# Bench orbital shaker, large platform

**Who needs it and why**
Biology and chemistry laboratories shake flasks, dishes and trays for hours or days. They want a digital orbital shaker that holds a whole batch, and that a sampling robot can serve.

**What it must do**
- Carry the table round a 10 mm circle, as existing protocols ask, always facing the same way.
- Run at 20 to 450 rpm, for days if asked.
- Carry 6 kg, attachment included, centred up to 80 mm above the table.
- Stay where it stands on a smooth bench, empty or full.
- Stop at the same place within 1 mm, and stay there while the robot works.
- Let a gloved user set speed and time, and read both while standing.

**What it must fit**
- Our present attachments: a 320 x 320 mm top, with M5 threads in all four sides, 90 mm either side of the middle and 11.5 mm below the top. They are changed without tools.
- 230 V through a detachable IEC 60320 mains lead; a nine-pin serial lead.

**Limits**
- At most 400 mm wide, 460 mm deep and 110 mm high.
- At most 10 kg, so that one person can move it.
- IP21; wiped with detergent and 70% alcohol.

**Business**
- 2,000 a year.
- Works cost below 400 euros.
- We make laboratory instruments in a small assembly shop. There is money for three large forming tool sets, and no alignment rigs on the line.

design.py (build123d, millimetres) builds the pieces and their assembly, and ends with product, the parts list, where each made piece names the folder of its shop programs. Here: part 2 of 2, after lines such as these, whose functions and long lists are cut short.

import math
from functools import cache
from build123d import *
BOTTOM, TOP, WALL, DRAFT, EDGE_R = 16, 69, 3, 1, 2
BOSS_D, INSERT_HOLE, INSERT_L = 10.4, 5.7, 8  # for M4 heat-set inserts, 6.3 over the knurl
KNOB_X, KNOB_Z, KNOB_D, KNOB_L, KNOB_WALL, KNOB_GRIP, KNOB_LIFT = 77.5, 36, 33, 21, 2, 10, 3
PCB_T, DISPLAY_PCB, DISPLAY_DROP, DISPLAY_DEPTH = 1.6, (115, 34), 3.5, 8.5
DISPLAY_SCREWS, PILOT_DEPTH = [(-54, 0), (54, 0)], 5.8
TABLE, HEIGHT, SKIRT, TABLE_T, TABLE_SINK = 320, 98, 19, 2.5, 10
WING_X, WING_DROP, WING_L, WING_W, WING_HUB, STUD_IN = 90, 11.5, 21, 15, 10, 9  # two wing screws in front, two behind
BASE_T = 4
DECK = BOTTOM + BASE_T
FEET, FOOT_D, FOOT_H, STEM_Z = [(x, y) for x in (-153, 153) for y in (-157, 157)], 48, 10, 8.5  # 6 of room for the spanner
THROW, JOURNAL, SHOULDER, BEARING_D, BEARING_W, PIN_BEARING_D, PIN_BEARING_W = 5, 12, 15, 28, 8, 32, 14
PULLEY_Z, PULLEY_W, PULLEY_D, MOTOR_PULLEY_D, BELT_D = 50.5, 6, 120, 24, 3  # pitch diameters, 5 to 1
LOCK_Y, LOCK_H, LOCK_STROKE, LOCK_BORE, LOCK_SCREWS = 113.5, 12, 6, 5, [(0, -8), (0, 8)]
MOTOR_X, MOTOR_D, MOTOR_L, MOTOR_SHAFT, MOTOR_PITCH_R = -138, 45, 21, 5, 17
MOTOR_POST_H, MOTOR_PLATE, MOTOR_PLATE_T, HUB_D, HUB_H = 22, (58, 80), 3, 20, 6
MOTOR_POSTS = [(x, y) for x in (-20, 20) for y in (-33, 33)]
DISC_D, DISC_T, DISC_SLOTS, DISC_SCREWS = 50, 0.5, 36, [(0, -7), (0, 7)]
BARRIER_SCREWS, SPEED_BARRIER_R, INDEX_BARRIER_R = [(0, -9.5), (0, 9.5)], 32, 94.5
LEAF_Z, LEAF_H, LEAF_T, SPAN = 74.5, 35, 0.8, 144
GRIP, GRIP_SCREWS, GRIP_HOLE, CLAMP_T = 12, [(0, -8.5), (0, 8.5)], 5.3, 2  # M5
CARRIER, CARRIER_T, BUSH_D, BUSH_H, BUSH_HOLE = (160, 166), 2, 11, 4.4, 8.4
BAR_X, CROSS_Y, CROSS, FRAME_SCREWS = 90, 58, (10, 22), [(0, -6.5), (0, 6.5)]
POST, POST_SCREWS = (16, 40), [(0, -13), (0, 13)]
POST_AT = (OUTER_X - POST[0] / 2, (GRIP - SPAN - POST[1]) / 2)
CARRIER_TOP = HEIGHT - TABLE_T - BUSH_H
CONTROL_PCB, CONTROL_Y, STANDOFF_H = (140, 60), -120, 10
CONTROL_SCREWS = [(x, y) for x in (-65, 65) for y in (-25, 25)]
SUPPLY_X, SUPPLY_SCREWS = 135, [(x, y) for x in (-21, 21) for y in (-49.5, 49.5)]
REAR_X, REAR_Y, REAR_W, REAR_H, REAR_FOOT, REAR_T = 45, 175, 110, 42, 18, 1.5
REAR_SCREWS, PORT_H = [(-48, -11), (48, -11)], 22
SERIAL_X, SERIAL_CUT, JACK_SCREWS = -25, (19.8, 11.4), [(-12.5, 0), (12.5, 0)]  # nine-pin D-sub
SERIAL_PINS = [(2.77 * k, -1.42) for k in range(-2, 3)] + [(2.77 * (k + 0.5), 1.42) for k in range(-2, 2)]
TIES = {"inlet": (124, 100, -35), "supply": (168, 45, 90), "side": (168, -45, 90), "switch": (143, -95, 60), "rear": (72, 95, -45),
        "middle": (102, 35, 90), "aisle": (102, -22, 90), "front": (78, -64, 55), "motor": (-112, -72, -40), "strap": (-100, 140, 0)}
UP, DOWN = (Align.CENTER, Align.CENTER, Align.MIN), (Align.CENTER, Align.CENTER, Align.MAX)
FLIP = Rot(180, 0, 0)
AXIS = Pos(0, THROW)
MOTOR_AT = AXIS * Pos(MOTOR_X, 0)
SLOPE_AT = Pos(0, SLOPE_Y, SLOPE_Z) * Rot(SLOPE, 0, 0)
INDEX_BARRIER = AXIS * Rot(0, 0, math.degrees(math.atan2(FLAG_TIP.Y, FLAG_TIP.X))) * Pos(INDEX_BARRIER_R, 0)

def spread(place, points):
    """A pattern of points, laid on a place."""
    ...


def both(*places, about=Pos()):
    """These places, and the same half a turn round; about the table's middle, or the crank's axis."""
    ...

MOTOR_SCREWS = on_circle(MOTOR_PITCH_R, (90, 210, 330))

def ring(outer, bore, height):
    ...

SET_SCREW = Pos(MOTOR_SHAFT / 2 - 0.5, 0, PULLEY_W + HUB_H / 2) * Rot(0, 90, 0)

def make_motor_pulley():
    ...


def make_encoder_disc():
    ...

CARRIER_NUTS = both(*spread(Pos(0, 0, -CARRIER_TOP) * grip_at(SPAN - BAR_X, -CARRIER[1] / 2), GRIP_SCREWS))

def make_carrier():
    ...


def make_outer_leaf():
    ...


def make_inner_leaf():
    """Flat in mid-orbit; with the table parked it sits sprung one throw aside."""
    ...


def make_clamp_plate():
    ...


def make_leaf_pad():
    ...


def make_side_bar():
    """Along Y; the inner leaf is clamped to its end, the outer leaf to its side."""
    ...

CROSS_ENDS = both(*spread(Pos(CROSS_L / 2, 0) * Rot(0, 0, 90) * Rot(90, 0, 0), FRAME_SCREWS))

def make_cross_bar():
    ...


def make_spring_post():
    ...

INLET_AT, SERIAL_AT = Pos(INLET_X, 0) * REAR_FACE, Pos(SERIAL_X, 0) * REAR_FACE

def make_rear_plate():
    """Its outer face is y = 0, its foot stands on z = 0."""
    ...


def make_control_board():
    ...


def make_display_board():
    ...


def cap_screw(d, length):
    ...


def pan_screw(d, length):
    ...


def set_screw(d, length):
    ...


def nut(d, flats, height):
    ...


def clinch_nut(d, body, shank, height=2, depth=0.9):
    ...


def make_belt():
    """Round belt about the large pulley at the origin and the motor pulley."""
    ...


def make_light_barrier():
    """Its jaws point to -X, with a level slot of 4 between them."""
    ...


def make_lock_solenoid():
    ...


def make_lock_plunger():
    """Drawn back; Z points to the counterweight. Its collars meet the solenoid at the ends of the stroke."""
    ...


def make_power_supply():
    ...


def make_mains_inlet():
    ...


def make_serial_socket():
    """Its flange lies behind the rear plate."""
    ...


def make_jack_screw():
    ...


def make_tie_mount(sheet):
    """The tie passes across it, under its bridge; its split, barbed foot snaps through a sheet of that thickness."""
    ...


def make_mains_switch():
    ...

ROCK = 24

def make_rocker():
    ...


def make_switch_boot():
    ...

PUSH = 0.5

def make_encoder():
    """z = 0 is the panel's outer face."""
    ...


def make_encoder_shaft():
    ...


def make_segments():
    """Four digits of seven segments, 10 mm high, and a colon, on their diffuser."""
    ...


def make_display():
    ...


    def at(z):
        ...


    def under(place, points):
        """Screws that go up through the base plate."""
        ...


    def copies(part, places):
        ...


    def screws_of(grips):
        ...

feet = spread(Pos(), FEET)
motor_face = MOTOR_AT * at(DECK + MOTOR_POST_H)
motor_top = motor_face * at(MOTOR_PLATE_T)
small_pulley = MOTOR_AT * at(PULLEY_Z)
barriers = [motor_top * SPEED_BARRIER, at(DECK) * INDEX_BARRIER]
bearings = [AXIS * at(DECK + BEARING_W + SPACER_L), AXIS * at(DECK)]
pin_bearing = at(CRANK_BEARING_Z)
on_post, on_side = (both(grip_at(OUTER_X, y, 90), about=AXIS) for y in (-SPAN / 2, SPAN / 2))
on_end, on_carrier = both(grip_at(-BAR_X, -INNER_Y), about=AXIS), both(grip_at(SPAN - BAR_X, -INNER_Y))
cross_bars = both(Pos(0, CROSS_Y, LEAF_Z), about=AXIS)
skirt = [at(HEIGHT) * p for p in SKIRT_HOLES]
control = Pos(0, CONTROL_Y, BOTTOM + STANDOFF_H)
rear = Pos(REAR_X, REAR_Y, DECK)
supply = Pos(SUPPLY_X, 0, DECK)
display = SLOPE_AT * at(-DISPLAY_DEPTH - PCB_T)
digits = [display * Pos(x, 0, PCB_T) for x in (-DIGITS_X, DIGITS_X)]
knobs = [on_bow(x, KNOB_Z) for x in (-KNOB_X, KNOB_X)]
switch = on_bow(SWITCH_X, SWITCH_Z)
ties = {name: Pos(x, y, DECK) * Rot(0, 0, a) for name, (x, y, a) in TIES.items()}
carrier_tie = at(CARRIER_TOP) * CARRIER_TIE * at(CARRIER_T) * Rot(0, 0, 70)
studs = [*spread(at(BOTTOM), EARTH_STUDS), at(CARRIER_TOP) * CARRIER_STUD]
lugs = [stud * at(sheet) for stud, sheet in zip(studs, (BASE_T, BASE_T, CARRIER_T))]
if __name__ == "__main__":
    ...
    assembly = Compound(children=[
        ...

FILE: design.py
        *copies(pan_screw(4, 10), under(MOTOR_AT, MOTOR_POSTS) + spread(motor_top, MOTOR_POSTS)),  # Mount screw
        small_pulley * make_motor_pulley(),  # Motor pulley-1
        small_pulley * SET_SCREW * at(8) * set_screw(3, 8),  # Set screw-1
        small_pulley * at(-DISC_T) * make_encoder_disc(),  # Encoder disc-1
        *copies(pan_screw(2.5, 5), spread(small_pulley * at(-DISC_T) * FLIP, DISC_SCREWS)),  # Disc screw
        AXIS * at(PULLEY_Z + PULLEY_W / 2) * make_belt(),  # Belt-1
        *copies(make_light_barrier(), barriers),  # Light barrier
        *copies(pan_screw(3, 6), [p for b in barriers for p in spread(b * at(3), BARRIER_SCREWS)]),  # Barrier screw
        Pos(0, LOCK_Y, DECK) * make_lock_solenoid(),  # Lock solenoid-1
        Pos(0, LOCK_Y, DECK + LOCK_H) * Rot(90, 0, 0) * make_lock_plunger(),  # Lock plunger-1
        *copies(pan_screw(3, 8), under(Pos(0, LOCK_Y), LOCK_SCREWS)),  # Solenoid screw
        at(CARRIER_TOP) * make_carrier(),  # Carrier-1
        *copies(clinch_nut(5, 8.7, 6.4), [at(CARRIER_TOP) * p * at(-CARRIER_T) * FLIP for p in CARRIER_NUTS]),  # Leaf nut
        *copies(make_side_bar(), both(Pos(BAR_X, 0, LEAF_Z), about=AXIS)),  # Side bar
        *copies(make_cross_bar(), cross_bars),  # Cross bar
        *copies(cap_screw(4, 20), [bar * p * at(GRIP) for bar in cross_bars for p in CROSS_ENDS]),  # Frame screw
        *copies(make_spring_post(), both(Pos(*POST_AT, DECK), about=AXIS)),  # Spring post
        *copies(cap_screw(5, 16), both(*under(Pos(*POST_AT), POST_SCREWS), about=AXIS)),  # Post screw
        *copies(make_outer_leaf(), on_post),  # Outer leaf
        *copies(make_inner_leaf(), [on_end[0], on_end[1] * at(LEAF_T) * FLIP]),  # Inner leaf
        *copies(make_leaf_pad(), [p * at(-GRIP) for p in on_side + on_carrier]),  # Leaf pad
        *copies(make_clamp_plate(), [p * at(LEAF_T) for p in on_post + on_end + on_side + on_carrier]),  # Clamp plate
        *copies(cap_screw(5, 12), screws_of(on_post + on_end)),  # Leaf screw
        *copies(cap_screw(5, 25), screws_of(on_side)),  # Pad screw
        *copies(cap_screw(5, 20), screws_of(on_carrier)),  # Carrier screw
        supply * make_power_supply(),  # Power supply-1
        *copies(pan_screw(3, 8), spread(supply * at(4), SUPPLY_SCREWS)),  # Supply screw
        control * make_control_board(),  # Control board-1
        *copies(ring(4.2, 3, STANDOFF_H), spread(control * at(-STANDOFF_H), CONTROL_SCREWS)),  # Standoff
        *copies(pan_screw(3, 6), spread(control * at(PCB_T), CONTROL_SCREWS)),  # Board screw
        rear * make_rear_plate(),  # Rear plate-1
        *copies(pan_screw(4, 6), spread(rear * at(REAR_T), REAR_SCREWS)),  # Rear screw
        rear * INLET_AT * make_mains_inlet(),  # Mains inlet-1
        rear * SERIAL_AT * make_serial_socket(),  # Serial socket-1
        *copies(make_jack_screw(), spread(rear * SERIAL_AT, JACK_SCREWS)),  # Jack screw
        *copies(Cylinder(2, 12, align=UP), studs),  # Earth stud
        *copies(ring(8, 4.3, 0.5), [p * at(0.8) for p in lugs]),  # Toothed washer
        *copies(nut(4, 7, 3.2), [p * at(1.3) for p in lugs]),  # Earth nut
        *copies(make_tie_mount(BASE_T), ties.values()),  # Tie mount
        carrier_tie * make_tie_mount(CARRIER_T),  # Carrier tie mount-1
        switch * make_mains_switch(),  # Mains switch-1
        switch * Rot(-ROCK / 2, 0, 0) * make_rocker(),  # Rocker-1
        switch * make_switch_boot(),  # Switch boot-1
        *copies(make_encoder(), knobs),  # Encoder
        *copies(make_encoder_shaft(), knobs),  # Encoder shaft
        *copies(nut(7, 10, 2), knobs),  # Encoder nut
        display * make_display_board(),  # Display board-1
        *copies(make_display(), digits),  # LED display
        *copies(make_segments(), digits),  # LED segments
        *copies(pan_screw(2.2, 6.5), [p * FLIP for p in spread(display, DISPLAY_SCREWS)]),  # Display screw
    ])

    def made(name, material, finish, **more):
        return {name: {"folder": name.lower().replace(" ", "_"), "material": material, "finish": finish, **more}}

    def unit(name, material, finish, grams, **more):
        return {"bought": name, "material": material, "finish": finish, "grams": grams, **more}

    def thread(male, d, pitch, z0, z1, points=((0, 0),)):
        return [{"male": male, "d": d, "pitch": pitch, "from": [*p, z0], "to": [*p, z1]} for p in points]

    def names(piece, *numbers):
        """One number: all copies up to it. Several: just these."""
        return [f"{piece}-{k}" for k in (numbers if len(numbers) > 1 else range(1, numbers[0] + 1))]

    def point(place, *local):
        return list((place * Pos(*local)).position)

    def way(place, *local):
        return list((place * Pos(*local)).position - place.position)

    BLUE, ALU, ZINC = "#4f7dbd plastic", "aluminium 6061-T6", "zinc steel"
    MOTOR = "flat brushless DC motor 24 V 15 W, 3000 rpm, with Hall sensors"
    SOLENOID = "push solenoid 24 V 4 W, 6 mm stroke, with return spring"
    SWITCH = "rocker switch, two-pole, 250 V 6 A, with splash boot"
    ENCODER = "rotary encoder with push switch, 24 detents, 6 mm flatted shaft"
    DISPLAY = "LED display, four digits of 10 mm, white, common cathode, 0.2 W"
    BEARING, PIN_BEARING = "ball bearing 6001-2RS C3", "self-aligning ball bearing 2201-2RS C3"
    standard = {"Skirt nut": "CLINCH M5", "Leaf nut": "CLINCH M5",
                "Foot stem": "ISO4017 M8x25", "Lock nut": "ISO4035 M8", "Housing screw": "ISO7045 M4x10", "Clip": "DIN6799 9",
                "Support screw": "ISO4762 M4x12", "Pulley screw": "ISO4762 M4x10", "Weight screw": "ISO7380 M5x12",
                "Flag screw": "ISO7045 M3x6", "Flange screw": "ISO7380 M4x10", "Motor screw": "ISO7045 M3x6",
                "Mount screw": "ISO7045 M4x10", "Set screw": "ISO4026 M3x8", "Disc screw": "ISO7045 M2.5x5",
                "Barrier screw": "ISO7045 M3x6", "Solenoid screw": "ISO7045 M3x8", "Frame screw": "ISO4762 M4x20",
                "Post screw": "ISO4762 M5x16", "Leaf screw": "ISO4762 M5x12", "Pad screw": "ISO4762 M5x25", "Carrier screw": "ISO4762 M5x20",
                "Supply screw": "ISO7045 M3x8", "Standoff": "STANDOFF M3x10", "Board screw": "ISO7045 M3x6",
                "Rear screw": "ISO7045 M4x6", "Earth stud": "STUD M4x12", "Earth nut": "ISO4032 M4", "Display screw": "TAPPING 2.2x6.5"}
    pieces = {
        **made("Housing", "PC-ABS V0", BLUE), **made("Front panel", "PC-ABS V0", BLUE), **made("Knob", "ABS", BLUE),
        **made("Window", "PC", "clear #404040"), **made("Light mask", "PC", "black plastic"), **made("Table", "aluminium 5052-H32", "aluminium"),
        **made("Wing", "PA6-GF30", "black plastic"), **made("Foot", "rubber NBR", "#66665a rubber"),
        **made("Base plate", "mild steel S235", ZINC), **made("Motor plate", "mild steel S235", ZINC),
        **made("Carrier", "steel DC01", ZINC), **made("Rear plate", "steel DC01", ZINC),
        **made("Clamp plate", "steel DC01", ZINC), **made("Index flag", "steel DC01", ZINC),
        **made("Encoder disc", "stainless steel 304", "stainless steel"), **made("Eccentric shaft", "steel C45", "blackened steel"),
        **made("Counterweight", "mild steel S235", ZINC), **made("Inner spacer", ALU, "aluminium"),
        **made("Bearing support", ALU, "aluminium"), **made("Bearing flange", ALU, "aluminium"), **made("Bearing spacer", ALU, "aluminium"),
        **made("Large pulley", ALU, "aluminium"), **made("Motor pulley", ALU, "aluminium"),
        **made("Side bar", ALU, "black anodised aluminium"), **made("Cross bar", ALU, "black anodised aluminium"),
        **made("Leaf pad", ALU, "black anodised aluminium"), **made("Spring post", ALU, "aluminium"),
        **made("Outer leaf", "stainless spring steel 301", "stainless steel", flexible=True),
        **made("Inner leaf", "stainless spring steel 301", "stainless steel", flexible=True),
        **made("Control board", "FR4", "green"), **made("Display board", "FR4", "black"),
        **{name: {"bought": size} for name, size in standard.items()},
        "Table screw": unit("countersunk screw DIN 965 M5x10, A2", "stainless steel 304", "stainless steel", 2, threads=thread(True, 5, 0.8, -2.5, -10)),
        "Table spacer": unit("rivet bush M5, 11 x 4.4, for 2 mm sheet", "steel", ZINC, 3, threads=thread(False, 5, 0.8, BUSH_H - 0.7, -CARRIER_T)),
        "Insert": unit("heat-set insert M4 x 8, 6.3 over the knurl", "brass", "brass", 1, threads=thread(False, 4, 0.7, 0, -INSERT_L)),
        "Seam seal": unit("self-adhesive closed-cell EPDM foam strip 3 x 2", "foam", "black rubber", 0.2),
        "Bearing outer ring": unit(BEARING, "steel", "steel", 15), "Bearing inner ring": unit(BEARING, "steel", "steel", 7),
        "Pin bearing outer ring": unit(PIN_BEARING, "steel", "steel", 39), "Pin bearing inner ring": unit(PIN_BEARING, "steel", "steel", 14),
        "Motor post": unit("hexagon spacer M4 x 22, 8 across flats, tapped through", "steel", ZINC, 7, threads=thread(False, 4, 0.7, 0, MOTOR_POST_H)),
        "Wing stud": unit("moulding-in stud M5x20 with knurled head, 8.8", "steel", ZINC, 3, threads=thread(True, 5, 0.8, -5, -20)),
        "Foot nut": unit("self-clinching nut M8", "steel", ZINC, 4, threads=thread(False, 8, 1.25, 5.5, -1.4)),
        "Knob clip": unit("spring ring clip for slit knob hubs, 8.8 mm", "spring steel", "blackened steel", 0.4),
        "Motor": unit(MOTOR, "steel", "black paint", 140, threads=thread(False, 3, 0.5, 0, -5, MOTOR_SCREWS)),
        "Motor shaft": unit(MOTOR, "steel", "steel", 5),
        "Belt": unit("endless round belt, polyurethane, 3 x 480", "rubber PU", "#d9822b rubber", 4),  # runs 8% stretched
        "Light barrier": unit("slotted light barrier 5 V, 4 mm slot, with leads", "PC", "black plastic", 3),
        "Lock solenoid": unit(SOLENOID, "steel", ZINC, 65, threads=thread(False, 3, 0.5, 0, 5, LOCK_SCREWS)),
        "Lock plunger": unit(SOLENOID, "steel", "steel", 8),
        "Power supply": unit("encapsulated power supply 230 V to 24 V 45 W, class II, screw terminals", "PBT-GF30 V0", "black plastic", 280),
        "Mains inlet": unit("IEC 60320 C14 inlet 250 V with two fuses 5 x 20, T 1 A", "PA6 V0", "black plastic", 20),
        "Serial socket": unit("D-sub socket, nine pins, solder cups", "steel", "nickel", 7, threads=thread(False, 2.84, 0.635, -REAR_T, -REAR_T - 4, JACK_SCREWS)),
        "Jack screw": unit("D-sub jack screw 4-40 UNC", "brass", "nickel", 1, threads=thread(True, 2.84, 0.635, 0, -6)),
        "Toothed washer": unit("toothed lock washer DIN 6797 A 4.3", "spring steel", ZINC, 0.2),
        "Tie mount": unit("push-in cable tie mount for a 4.8 hole in 4 mm plate", "PA6", "white plastic", 0.5),
        "Carrier tie mount": unit("push-in cable tie mount for a 4.8 hole in 2 mm sheet", "PA6", "white plastic", 0.5),
        "Mains switch": unit(SWITCH, "PA6 V0", "black plastic", 5), "Rocker": unit(SWITCH, "PA6 V0", "black plastic", 1),
        "Switch boot": unit(SWITCH, "silicone", "clear", 1),
        "Encoder": unit(ENCODER, "zinc", "steel", 4, threads=thread(True, 7, 0.75, -WALL, 4)),
        "Encoder shaft": unit(ENCODER, "aluminium", "aluminium", 2),
        "Encoder nut": unit("panel nut M7 x 0.75", "steel", ZINC, 1, threads=thread(False, 7, 0.75, 0, 2)),
        "LED display": unit(DISPLAY, "PC", "black plastic", 3), "LED segments": unit(DISPLAY, "PC", "white light", 1),
    }
    X, Y, Z = (1, 0, 0), (0, 1, 0), (0, 0, 1)
    LEFT, FORE, BELOW = (-1, 0, 0), (0, -1, 0), (0, 0, -1)

    def put(what, side=Z, travel=40):
        return {"put": [what] if isinstance(what, str) else what, "from": list(side), "travel": travel}

    def group(name, first, *steps):
        return {"group": name, "steps": [{"put": [first]}, *steps]}

    def clamp(k, side, screws):
        """A clamp plate goes on a leaf's end, then its two screws."""
        return [put(f"Clamp plate-{k}", side), put(screws, side)]

    def flex(name, on, moves, grip, along, copy, reach):
        """A hinge at the edge of a leaf's clamp."""
        return {"name": name, "type": "hinge", "on": on, "moves": moves, "at": point(grip, along * GRIP / 2, 0, LEAF_T / 2), "axis": Z, "range": reach, "flexes": copy}

    slope_out, switch_out = way(SLOPE_AT, *Z), way(switch, *Z)
    slope_in = way(SLOPE_AT, *BELOW)
    order = [
        {"put": ["Base plate-1"]}, put(names("Standoff", 4) + names("Earth stud", 2), BELOW), put(names("Foot nut", 4)),
        *[step for k in range(1, 5) for step in (
            group(f"foot {k}", f"Foot stem-{k}", put(f"Foot-{k}", BELOW), put(f"Lock nut-{k}")), put(f"@foot {k}", BELOW))],
        group("crank", "Bearing support-1", put(["Bearing outer ring-1", "Bearing inner ring-1"], BELOW), put(["Bearing spacer-1", "Inner spacer-1"], BELOW),
              put(["Bearing outer ring-2", "Bearing inner ring-2"], BELOW), put("Eccentric shaft-1"), put("Clip-1", LEFT)),
        put("@crank"), put(names("Support screw", 4), BELOW),
        group("pulley", "Large pulley-1", put("Counterweight-1", BELOW), put(names("Weight screw", 2)), put("Index flag-1", BELOW), put(names("Flag screw", 2), BELOW)),
        put("@pulley", travel=80), put(names("Pulley screw", 3)),
        group("flange", "Bearing flange-1", put(["Pin bearing outer ring-1", "Pin bearing inner ring-1"])), put("@flange"), put("Clip-2", LEFT),
        put(names("Motor post", 4)), put(names("Mount screw", 4), BELOW),
        group("motor", "Motor plate-1", put(["Motor-1", "Motor shaft-1"], BELOW), put(names("Motor screw", 3)),
              group("small pulley", "Motor pulley-1", put("Encoder disc-1", BELOW), put(names("Disc screw", 2), BELOW)), put("@small pulley"),
              put("Set screw-1", X), put("Light barrier-1", FORE), put(names("Barrier screw", 2))),
        put("@motor"), {"put": ["Belt-1"], "in_place": "wound"}, put(names("Mount screw", 5, 6, 7, 8)),  # the endless belt is stretched over the pulleys
        put("Light barrier-2", way(INDEX_BARRIER, *X), 20), put(names("Barrier screw", 3, 4)),
        put(["Lock solenoid-1", "Lock plunger-1"]), put(names("Solenoid screw", 2), BELOW),
        put("Power supply-1"), put(names("Supply screw", 4)), put("Control board-1"), put(names("Board screw", 4)),
        group("rear", "Rear plate-1", put("Mains inlet-1", Y), put("Serial socket-1", FORE), put(names("Jack screw", 2), Y)),
        put("@rear"), put(names("Rear screw", 2)), put(names("Tie mount", len(TIES))), put("Toothed washer-1"), put("Earth nut-1"),
        put(names("Spring post", 2)), put(names("Post screw", 4), BELOW),
        # the guide is screwed together on a flat plate: the lower edges of leaves, side bars, pads and carrier lie in one plane
        group("guide", "Side bar-1", put(names("Cross bar", 2), LEFT), put(names("Frame screw", 1, 2, 7, 8), X), put("Side bar-2", LEFT),
              put(names("Frame screw", 3, 4, 5, 6), LEFT),
              put("Inner leaf-1", FORE), *clamp(3, FORE, names("Leaf screw", 5, 6)), put("Inner leaf-2", Y), *clamp(4, Y, names("Leaf screw", 7, 8)),
              group("carrier", "Carrier-1", put(names("Table spacer", 4)), put(names("Leaf nut", 1, 2), Y), put(names("Leaf nut", 3, 4), FORE),
                    put("Earth stud-3", Y), put("Carrier tie mount-1", FORE), put("Toothed washer-3", FORE), put("Earth nut-3", FORE)),
              put(names("Leaf pad", 3, 4)), put("@carrier"), *clamp(7, FORE, names("Carrier screw", 1, 2)), *clamp(8, Y, names("Carrier screw", 3, 4)),
              put(names("Leaf pad", 2)), put("Outer leaf-1", X), *clamp(5, X, names("Pad screw", 1, 2)), put("Outer leaf-2", LEFT), *clamp(6, LEFT, names("Pad screw", 3, 4))),
        # the crank sets the table's height; the clamps at the posts are closed last, and their holes take up the error
        put("@guide", travel=80), put(names("Flange screw", 4)), *clamp(1, X, names("Leaf screw", 1, 2)), *clamp(2, LEFT, names("Leaf screw", 3, 4)),
        put("Toothed washer-2"), put("Earth nut-2"),
        group("panel", "Front panel-1", put(names("Insert", 5, 6), BELOW), put("Seam seal-1"), put("Light mask-1", slope_out), put("Window-1", slope_out),
              group("display", "Display board-1", *[put([f"LED display-{k}", f"LED segments-{k}"], slope_out) for k in (1, 2)]), put("@display", slope_in), put(names("Display screw", 2), slope_in),
              *[step for k, p in enumerate(knobs, 1) for step in (
                  put([f"Encoder-{k}", f"Encoder shaft-{k}"], way(p, *BELOW)), put(f"Encoder nut-{k}", way(p, *Z)),
                  group(f"knob {k}", f"Knob-{k}", put(f"Knob clip-{k}", way(p, *BELOW))), put(f"@knob {k}", way(p, *Z)))]),
        put("@panel", travel=60), put(names("Housing screw", 5, 6), BELOW),
        group("housing", "Housing-1", put(names("Insert", 4), BELOW), put(["Mains switch-1", "Rocker-1", "Switch boot-1"], switch_out)),
        put("@housing", travel=90), put(names("Housing screw", 4), BELOW),
        group("table", "Table-1", *[put(f"Skirt nut-{k}", way(p, *BELOW), 10) for k, p in enumerate(skirt, 1)]),
        put("@table"), put(names("Table screw", 4)),
        *[step for k, p in enumerate(skirt[:4], 1) for step in (
            group(f"wing {k}", f"Wing stud-{k}", put(f"Wing-{k}", way(p, *Z))), put(f"@wing {k}", way(p, *Z)))]]

    def plug(ref, board="Control board-1"):
        return {"board": board, "ref": ref}

    def end(copy, by, place, spot, out, pitch, row=X):
        """Single wires at a bought unit, in that unit's own frame."""
        return {"on": copy, "by": by, "at": point(place, *spot), "out": way(place, *out), "row": way(place, *row), "pitch": pitch}

    def tie(copy, place):
        return {"tie": copy, "at": point(place, 0, 0, 6.5), "along": way(place, *X)}

    def tied(*which):
        return {f"{name} tie": tie(f"Tie mount-{list(ties).index(name) + 1}", ties[name]) for name in which}

    def wires(start, finish, nets, size, colours, amps=0.05, pins=(1, 1), grade=""):
        """One wire a net, from these pins of the two ends onward."""
        return [[net, f"{start}.{pins[0] + k}", f"{finish}.{pins[1] + k}", f"{size} {colour} {grade}".strip(), amps]
                for k, (net, colour) in enumerate(zip(nets.split(), colours.split()))]

    MAINS_WIRE, last_tie, cups = "0.75 mm2", f"Tie mount-{len(TIES)}", rear * SERIAL_AT * at(-REAR_T - 9)
    harnesses = [
        {"name": "Mains", "after": last_tie, "holds": tied("inlet", "supply", "side", "switch"),
         "ends": {"inlet": end("Mains inlet-1", "spade 4.8", rear * INLET_AT, (-4, 0, -22), BELOW, 14, Y),
                  "rocker in": end("Mains switch-1", "spade 4.8", switch, (0, 4, -14), BELOW, 7),
                  "rocker out": end("Mains switch-1", "spade 4.8", switch, (0, -4, -14), BELOW, 7),
                  "ac": end("Power supply-1", "ferrule", supply, (0, -53.5, 10), FORE, 5)},
         "runs": [["inlet", 80, "inlet tie", 80, "supply tie", 92, "side tie", 60, "switch tie", 100, "rocker in"], ["rocker out", 95, "switch tie"], ["switch tie", 42, "ac"]],
         "wires": wires("inlet", "rocker in", "L N", MAINS_WIRE, "brown blue", 0.4) + wires("rocker out", "ac", "L1 N1", MAINS_WIRE, "brown blue", 0.4)},
        {"name": "Earth", "after": last_tie,
         "ends": {"inlet": end("Mains inlet-1", "spade 4.8", rear * INLET_AT, (-11, 0, -22), BELOW, 7),
                  "stud": end("Earth stud-1", "ring M4", lugs[0], (0, 0, 0), LEFT, 7, Z)},
         "runs": [["inlet", 50, "stud"]], "wires": wires("inlet", "stud", "PE", MAINS_WIRE, "green-yellow", 0.4)},
        {"name": "Table earth", "after": "Carrier tie mount-1",
         "holds": {"carrier tie": tie("Carrier tie mount-1", carrier_tie), "strap tie": {**tied("strap")["strap tie"], "after": "@guide"}},
         "ends": {"carrier": end("Earth stud-3", "ring M4", lugs[2], (0, 0, 0), LEFT, 7, Z),
                  "base": {**end("Earth stud-2", "ring M4", lugs[1], (0, 0, 0), X, 7, Z), "after": "@guide"}},
         "runs": [["carrier", 42, "carrier tie", 120, "strap tie", 31, "base"]], "wires": wires("carrier", "base", "PE", MAINS_WIRE, "green-yellow", 0.4, grade="flex")},
        {"name": "Rear", "after": last_tie, "holds": tied("rear", "middle", "aisle", "front"),
         "ends": {"J1": plug("J1"), "J4": plug("J4"), "dc": end("Power supply-1", "ferrule", supply, (0, 53.5, 10), Y, 5),
                  "serial": {**end("Serial socket-1", "solder", cups, (0, 0, 0), BELOW, 2.77),
                             "pins": {str(pin): point(cups, *SERIAL_PINS[pin - 1], 0) for pin in (2, 3, 5, 9)}},
                  "index": end("Light barrier-2", "lead", barriers[1], (3.2, 0, 6), X, 1.5, Y),
                  "coil": end("Lock solenoid-1", "lead", Pos(0, LOCK_Y, DECK), (10, 8, 8), X, 3, Y)},
         "runs": [["serial", 95, "rear tie", 70, "middle tie", 58, "aisle tie", 50, "front tie", 60, "J4"], ["index", 31, "rear tie"], ["coil", 74, "rear tie"],
                  ["dc", 55, "middle tie"], ["front tie", 70, "J1"]],
         "wires": wires("J1", "dc", "+24V GND", "AWG22", "red black", 1.5) + wires("J4", "serial", "TX RX", "AWG26", "white green", pins=(1, 2))
         + wires("J4", "serial", "ANALOG", "AWG26", "yellow", pins=(3, 9)) + wires("J4", "serial", "GND", "AWG26", "black", pins=(4, 5))
         + wires("J4", "index", "+5V INDEX GND", "AWG26", "orange grey black", pins=(5, 1)) + wires("J4", "coil", "COIL +24V", "AWG26", "violet red", 0.2, pins=(8, 1))},
        {"name": "Motor", "after": last_tie, "holds": tied("motor"),
         "ends": {"J2": plug("J2"), "J3": plug("J3"), "motor": end("Motor-1", "lead", motor_face, (0, -MOTOR_D / 2, -13), FORE, 1.5),
                  "barrier": end("Light barrier-1", "lead", barriers[0], (3.2, 0, 6), X, 1.5, Y)},
         "runs": [["motor", 65, "motor tie", 95, "J2"], ["barrier", 65, "motor tie"], ["motor tie", 90, "J3"]],
         "wires": wires("J2", "motor", "W V U", "AWG24", "yellow red brown", 1)
         + wires("J2", "motor", "GND +5V HALL1 HALL2 HALL3", "AWG26", "black orange green blue white", pins=(4, 4))
         + wires("J3", "barrier", "+5V SPEED GND", "AWG26", "orange grey black")},
        {"name": "Display", "after": "Housing screw-6", "ends": {"J5": plug("J5"), "display": plug("J1", "Display board-1")}, "runs": [["J5", 55, "display"]],
         "wires": wires("J5", "display", "+5V GND LOAD DIN CLK", "AWG26", "orange black white green yellow", 0.2)},
        *[{"name": f"Knob {k}", "after": f"Encoder nut-{k}", "runs": [["board", 65, "encoder"]],
           "ends": {"board": {**plug(f"J{5 + k}"), "after": "Housing screw-6"}, "encoder": end(f"Encoder-{k}", "solder", p, (0, 0, -WALL - 7), BELOW, 2.5)},
           "wires": wires("board", "encoder", f"A{k} GND B{k} PUSH{k}", "AWG28", "white black green yellow")
           + wires("board", "encoder", "GND", "AWG28", "black", pins=(2, 5))} for k, p in enumerate(knobs, 1)]]

    acts = [
        {"act": "clamp the attachment", "joint": "wing 1", "from": 1440, "to": 0, "grip": "Wing-1", "at": point(skirt[0], 0, 0, WING_L - 4), "hold": "Base plate-1",
         "by": [["Wing stud-1", "Skirt nut-1"], ["Wing-1", "Table-1"]], "curve": [[1440, 10], [40, 10], [0, 600]], "source": "worked"},
        {"act": "switch on", "joint": "mains", "from": ROCK, "to": 0, "grip": "Rocker-1", "at": point(switch, 0, 6, 2.5), "hold": "Base plate-1",
         "by": ["the bought switch's toggle spring"], "curve": [[ROCK, 0], [16, 5], [12, 0], [6, -2], [0, 5]], "source": "worked"},
        {"act": "knob detent", "joint": "speed.turn", "from": 0, "to": 30, "grip": "Knob-1", "at": point(knobs[0], 0, 0, 8), "hold": "Base plate-1",
         "by": ["the bought encoder's detent spring"], "curve": [[0, 0], [4, 15], [11, -5], [15, 0], [19, 15], [26, -5], [30, 0]], "source": "worked"},
        {"act": "key press", "joint": "speed.slide", "from": 0, "to": PUSH, "grip": "Knob-1", "at": point(knobs[0], 0, 0, KNOB_LIFT + KNOB_L), "hold": "Base plate-1",
         "by": ["the bought encoder's snap dome"], "curve": [[0, 0], [0.3, 5], [0.4, 3], [PUSH, 5]], "source": "worked"},
        {"act": "level the foot", "joint": "level 3", "from": 0, "to": 720, "grip": "Foot-3", "at": point(feet[2], FOOT_D / 2 - 0.5, 0, FOOT_H / 2), "hold": "Base plate-1",
         "by": [["Foot stem-3", "Foot nut-3"], ["Lock nut-3", "Base plate-1"]], "curve": [[0, 300], [20, 30], [720, 30]], "source": "worked"}]

    # Screws that turn or shake go in with medium thread-locking compound: the piece with the thread, and its screws
    locked = {"Motor pulley-1": ["Set screw-1", *names("Disc screw", 2)], "Motor-1": names("Motor screw", 3), "Eccentric shaft-1": names("Pulley screw", 3),
              "Counterweight-1": names("Weight screw", 2) + names("Flag screw", 2), "Bearing support-1": names("Support screw", 4),
              "Bearing flange-1": names("Flange screw", 4), "Cross bar-1": names("Frame screw", 4), "Cross bar-2": names("Frame screw", 5, 6, 7, 8),
              **{f"Spring post-{k}": names("Post screw", 2 * k - 1, 2 * k) + names("Leaf screw", 2 * k - 1, 2 * k) for k in (1, 2)},
              **{f"Side bar-{k}": names("Pad screw", 2 * k - 1, 2 * k) + names("Leaf screw", 9 - 2 * k, 10 - 2 * k) for k in (1, 2)},
              **{f"{nut_name}-{k}": [f"{screw_name}-{k}"] for nut_name, screw_name in (("Leaf nut", "Carrier screw"), ("Table spacer", "Table screw")) for k in range(1, 5)},
              **{f"Motor post-{k}": names("Mount screw", k, k + 4) for k in range(1, 5)}}

    SWAY, SURGE = [-2.3, 2.3], 4.6  # degrees through which the leaves bend
    product = {
        "name": "Orbital shaker", "yearly": 2000, "pieces": pieces, "order": order, "harnesses": harnesses,
        "bodies": {
            "base": ["Base plate-1"],
            "crank": ["Eccentric shaft-1", "Large pulley-1", "Counterweight-1", "Index flag-1", *names("Bearing inner ring", 2), *names("Clip", 2),
                      "Inner spacer-1", "Pin bearing inner ring-1", *names("Pulley screw", 3), *names("Weight screw", 2), *names("Flag screw", 2)],
            "rotor": ["Motor shaft-1", "Motor pulley-1", "Set screw-1", "Encoder disc-1", *names("Disc screw", 2)],
            "right leaf": ["Outer leaf-1"], "left leaf": ["Outer leaf-2"], "front leaf": ["Inner leaf-1"], "rear leaf": ["Inner leaf-2"],
            "frame": [*names("Side bar", 2), *names("Cross bar", 2), *names("Frame screw", 8), *names("Leaf pad", 2), *names("Clamp plate", 3, 4, 5, 6),
                      *names("Leaf screw", 5, 6, 7, 8), *names("Pad screw", 4)],
            "table": ["Table-1", "Carrier-1", "Bearing flange-1", "Pin bearing outer ring-1", *names("Flange screw", 4), *names("Table screw", 4),
                      *names("Table spacer", 4), *names("Skirt nut", 8), *names("Leaf nut", 4), *names("Leaf pad", 3, 4),
                      *names("Clamp plate", 7, 8), *names("Carrier screw", 4), "Earth stud-3", "Toothed washer-3", "Earth nut-3", "Carrier tie mount-1"],
            **{f"wing {k}": [f"Wing-{k}", f"Wing stud-{k}"] for k in range(1, 5)},
            **{f"knob {k}": [f"Knob-{k}", f"Knob clip-{k}", f"Encoder shaft-{k}"] for k in (1, 2)},
            **{f"foot {k}": [f"Foot-{k}", f"Foot stem-{k}", f"Lock nut-{k}"] for k in range(1, 5)},
            "rocker": ["Rocker-1"], "plunger": ["Lock plunger-1"]},

        "joins": [
            *[[f"{a}-{k}", f"{b}-{k}", "overmould"] for a, b in (("Foot", "Foot stem"), ("Wing", "Wing stud")) for k in range(1, 5)],
            *[[copy, host, "press"] for host, held in {
                "Base plate-1": names("Standoff", 4) + names("Earth stud", 2) + names("Foot nut", 4), "Table-1": names("Skirt nut", 8),
                "Carrier-1": names("Table spacer", 4) + names("Leaf nut", 4) + ["Earth stud-3"],
                "Housing-1": names("Insert", 4), "Front panel-1": names("Insert", 5, 6),
                "Bearing support-1": names("Bearing outer ring", 2), "Bearing flange-1": ["Pin bearing outer ring-1"]}.items() for copy in held],
            # a knob is pushed on, and its slit hub then grips the shaft by the spring clip's force, not by its sizes
            *[[f"Knob-{k}", f"{other}-{k}", join] for other, join in (("Knob clip", "clamp"), ("Encoder shaft", "press")) for k in (1, 2)],
            *[[copy, "Base plate-1", "snap"] for copy in names("Tie mount", len(TIES))], ["Carrier tie mount-1", "Carrier-1", "snap"],
            *[[screw_copy, host, "glue"] for host, held in locked.items() for screw_copy in held],
            ["Seam seal-1", "Front panel-1", "glue"], ["Light mask-1", "Front panel-1", "glue"], ["Window-1", "Light mask-1", "glue"],
            *[[copy, "Display board-1", "solder"] for copy in names("LED display", 2)],
            ["Mains inlet-1", "Rear plate-1", "snap"], ["Mains switch-1", "Housing-1", "snap"]],
        "joints": [
            {"name": "motor", "type": "hinge", "on": "base", "moves": "rotor", "at": point(motor_face, 0, 0, 0), "axis": Z},
            {"name": "orbit", "type": "hinge", "on": "base", "moves": "crank", "at": point(bearings[0], 0, 0, 0), "axis": Z},
            flex("right root", "base", "right leaf", on_post[0], 1, "Outer leaf-1", SWAY), flex("right tip", "right leaf", "frame", on_side[0], -1, "Outer leaf-1", SWAY),
            flex("left root", "base", "left leaf", on_post[1], 1, "Outer leaf-2", SWAY),
            flex("front root", "frame", "front leaf", on_end[0], 1, "Inner leaf-1", [0, SURGE]), flex("front tip", "front leaf", "table", on_carrier[0], -1, "Inner leaf-1", [-SURGE, 0]),
            flex("rear root", "frame", "rear leaf", on_end[1], 1, "Inner leaf-2", [-SURGE, 0]),
            {"name": "lock", "type": "slide", "on": "base", "moves": "plunger", "at": [0, LOCK_Y, DECK + LOCK_H], "axis": FORE, "range": [0, LOCK_STROKE]},  # the plunger is the bolt: it meets the counterweight's hole when parked
            # at 0 the rocker's upper end is in, and the mains are on
            {"name": "mains", "type": "hinge", "on": "base", "moves": "rocker", "at": point(switch, 0, 0, 0), "axis": way(switch, *X), "range": [0, ROCK],
             "holds_by": ["Rocker-1", "Mains switch-1"]},
            *[{"name": name, "type": "turn-slide", "on": "base", "moves": f"knob {k}", "at": point(p, 0, 0, 0), "axis": way(p, *BELOW), "range": [0, PUSH],
               "holds_by": [f"Encoder shaft-{k}", f"Encoder-{k}"]} for k, (name, p) in enumerate(zip(("speed", "time"), knobs), 1)],
            *[{"name": f"wing {k}", "type": "screw", "on": "table", "moves": f"wing {k}", "at": point(p, 0, 0, 0), "axis": way(p, *Z), "pitch": 0.8, "range": [0, 12 * 360],
               "comes_out": True, "holds_by": [f"Wing-{k}", "Table-1"]} for k, p in enumerate(skirt[:4], 1)],
            *[{"name": f"level {k}", "type": "screw", "on": "base", "moves": f"foot {k}", "at": [*p, BOTTOM], "axis": BELOW, "pitch": 1.25, "range": [0, 13 * 360],
               "comes_out": True, "lifted": True, "holds_by": [f"Lock nut-{k}", "Base plate-1"]} for k, p in enumerate(FEET, 1)]],
        "loops": [{"between": ["table", "crank"], "at": point(pin_bearing, 0, 0, PIN_BEARING_W / 2), "axis": Z},
                  {"between": ["left leaf", "frame"], "at": point(on_side[1], -GRIP / 2, 0, LEAF_T / 2), "axis": Z},
                  {"between": ["rear leaf", "table"], "at": point(on_carrier[1], -GRIP / 2, 0, LEAF_T / 2), "axis": Z}],
        "couples": [{"follows": "orbit", "drive": "motor", "ratio": MOTOR_PULLEY_D / PULLEY_D, "between": ["Large pulley-1", "Motor pulley-1"], "belt": "Belt-1"}],
        "stops": [{"joint": "lock", "at": end, "between": ["Lock plunger-1", "Lock solenoid-1"]} for end in (0, LOCK_STROKE)],
        "carries": [{"on": ["Table-1"], "newtons": 74}],
        "spec": {"size": [360, 420, 98], "grams": 8800, "volts": 230, "watts": 45, "ip": 21, "rpm": 500, "range_c": [5, 50], "meets": ["water", "ethanol"],
                 "mates": [["Skirt nut-5", "M5"]], "acts": acts,
                 "work": [{"drive": "motor", "by": "motor", "out": "orbit", "travel": 72, "newtons": 190, "rated": 48}],  # 10 W at 500 rpm
                 "loads": [{"on": "Table-1", "newtons": 103, "way": side, "at": [0, 0, HEIGHT + 100]} for side in (X, Y)]},  # 7.5 kg of flasks at 500 rpm
        "show": [{"light": True, "seconds": 0.4}, {"move": {"speed.turn": 120}, "seconds": 0.6}, {"move": {"speed.slide": PUSH}, "seconds": 0.2},
                 {"move": {"speed.slide": 0}, "seconds": 0.2}, {"move": {"motor": 10800}, "seconds": 4, "steady": True}, {"move": {"lock": LOCK_STROKE}, "seconds": 0.4}],
    }
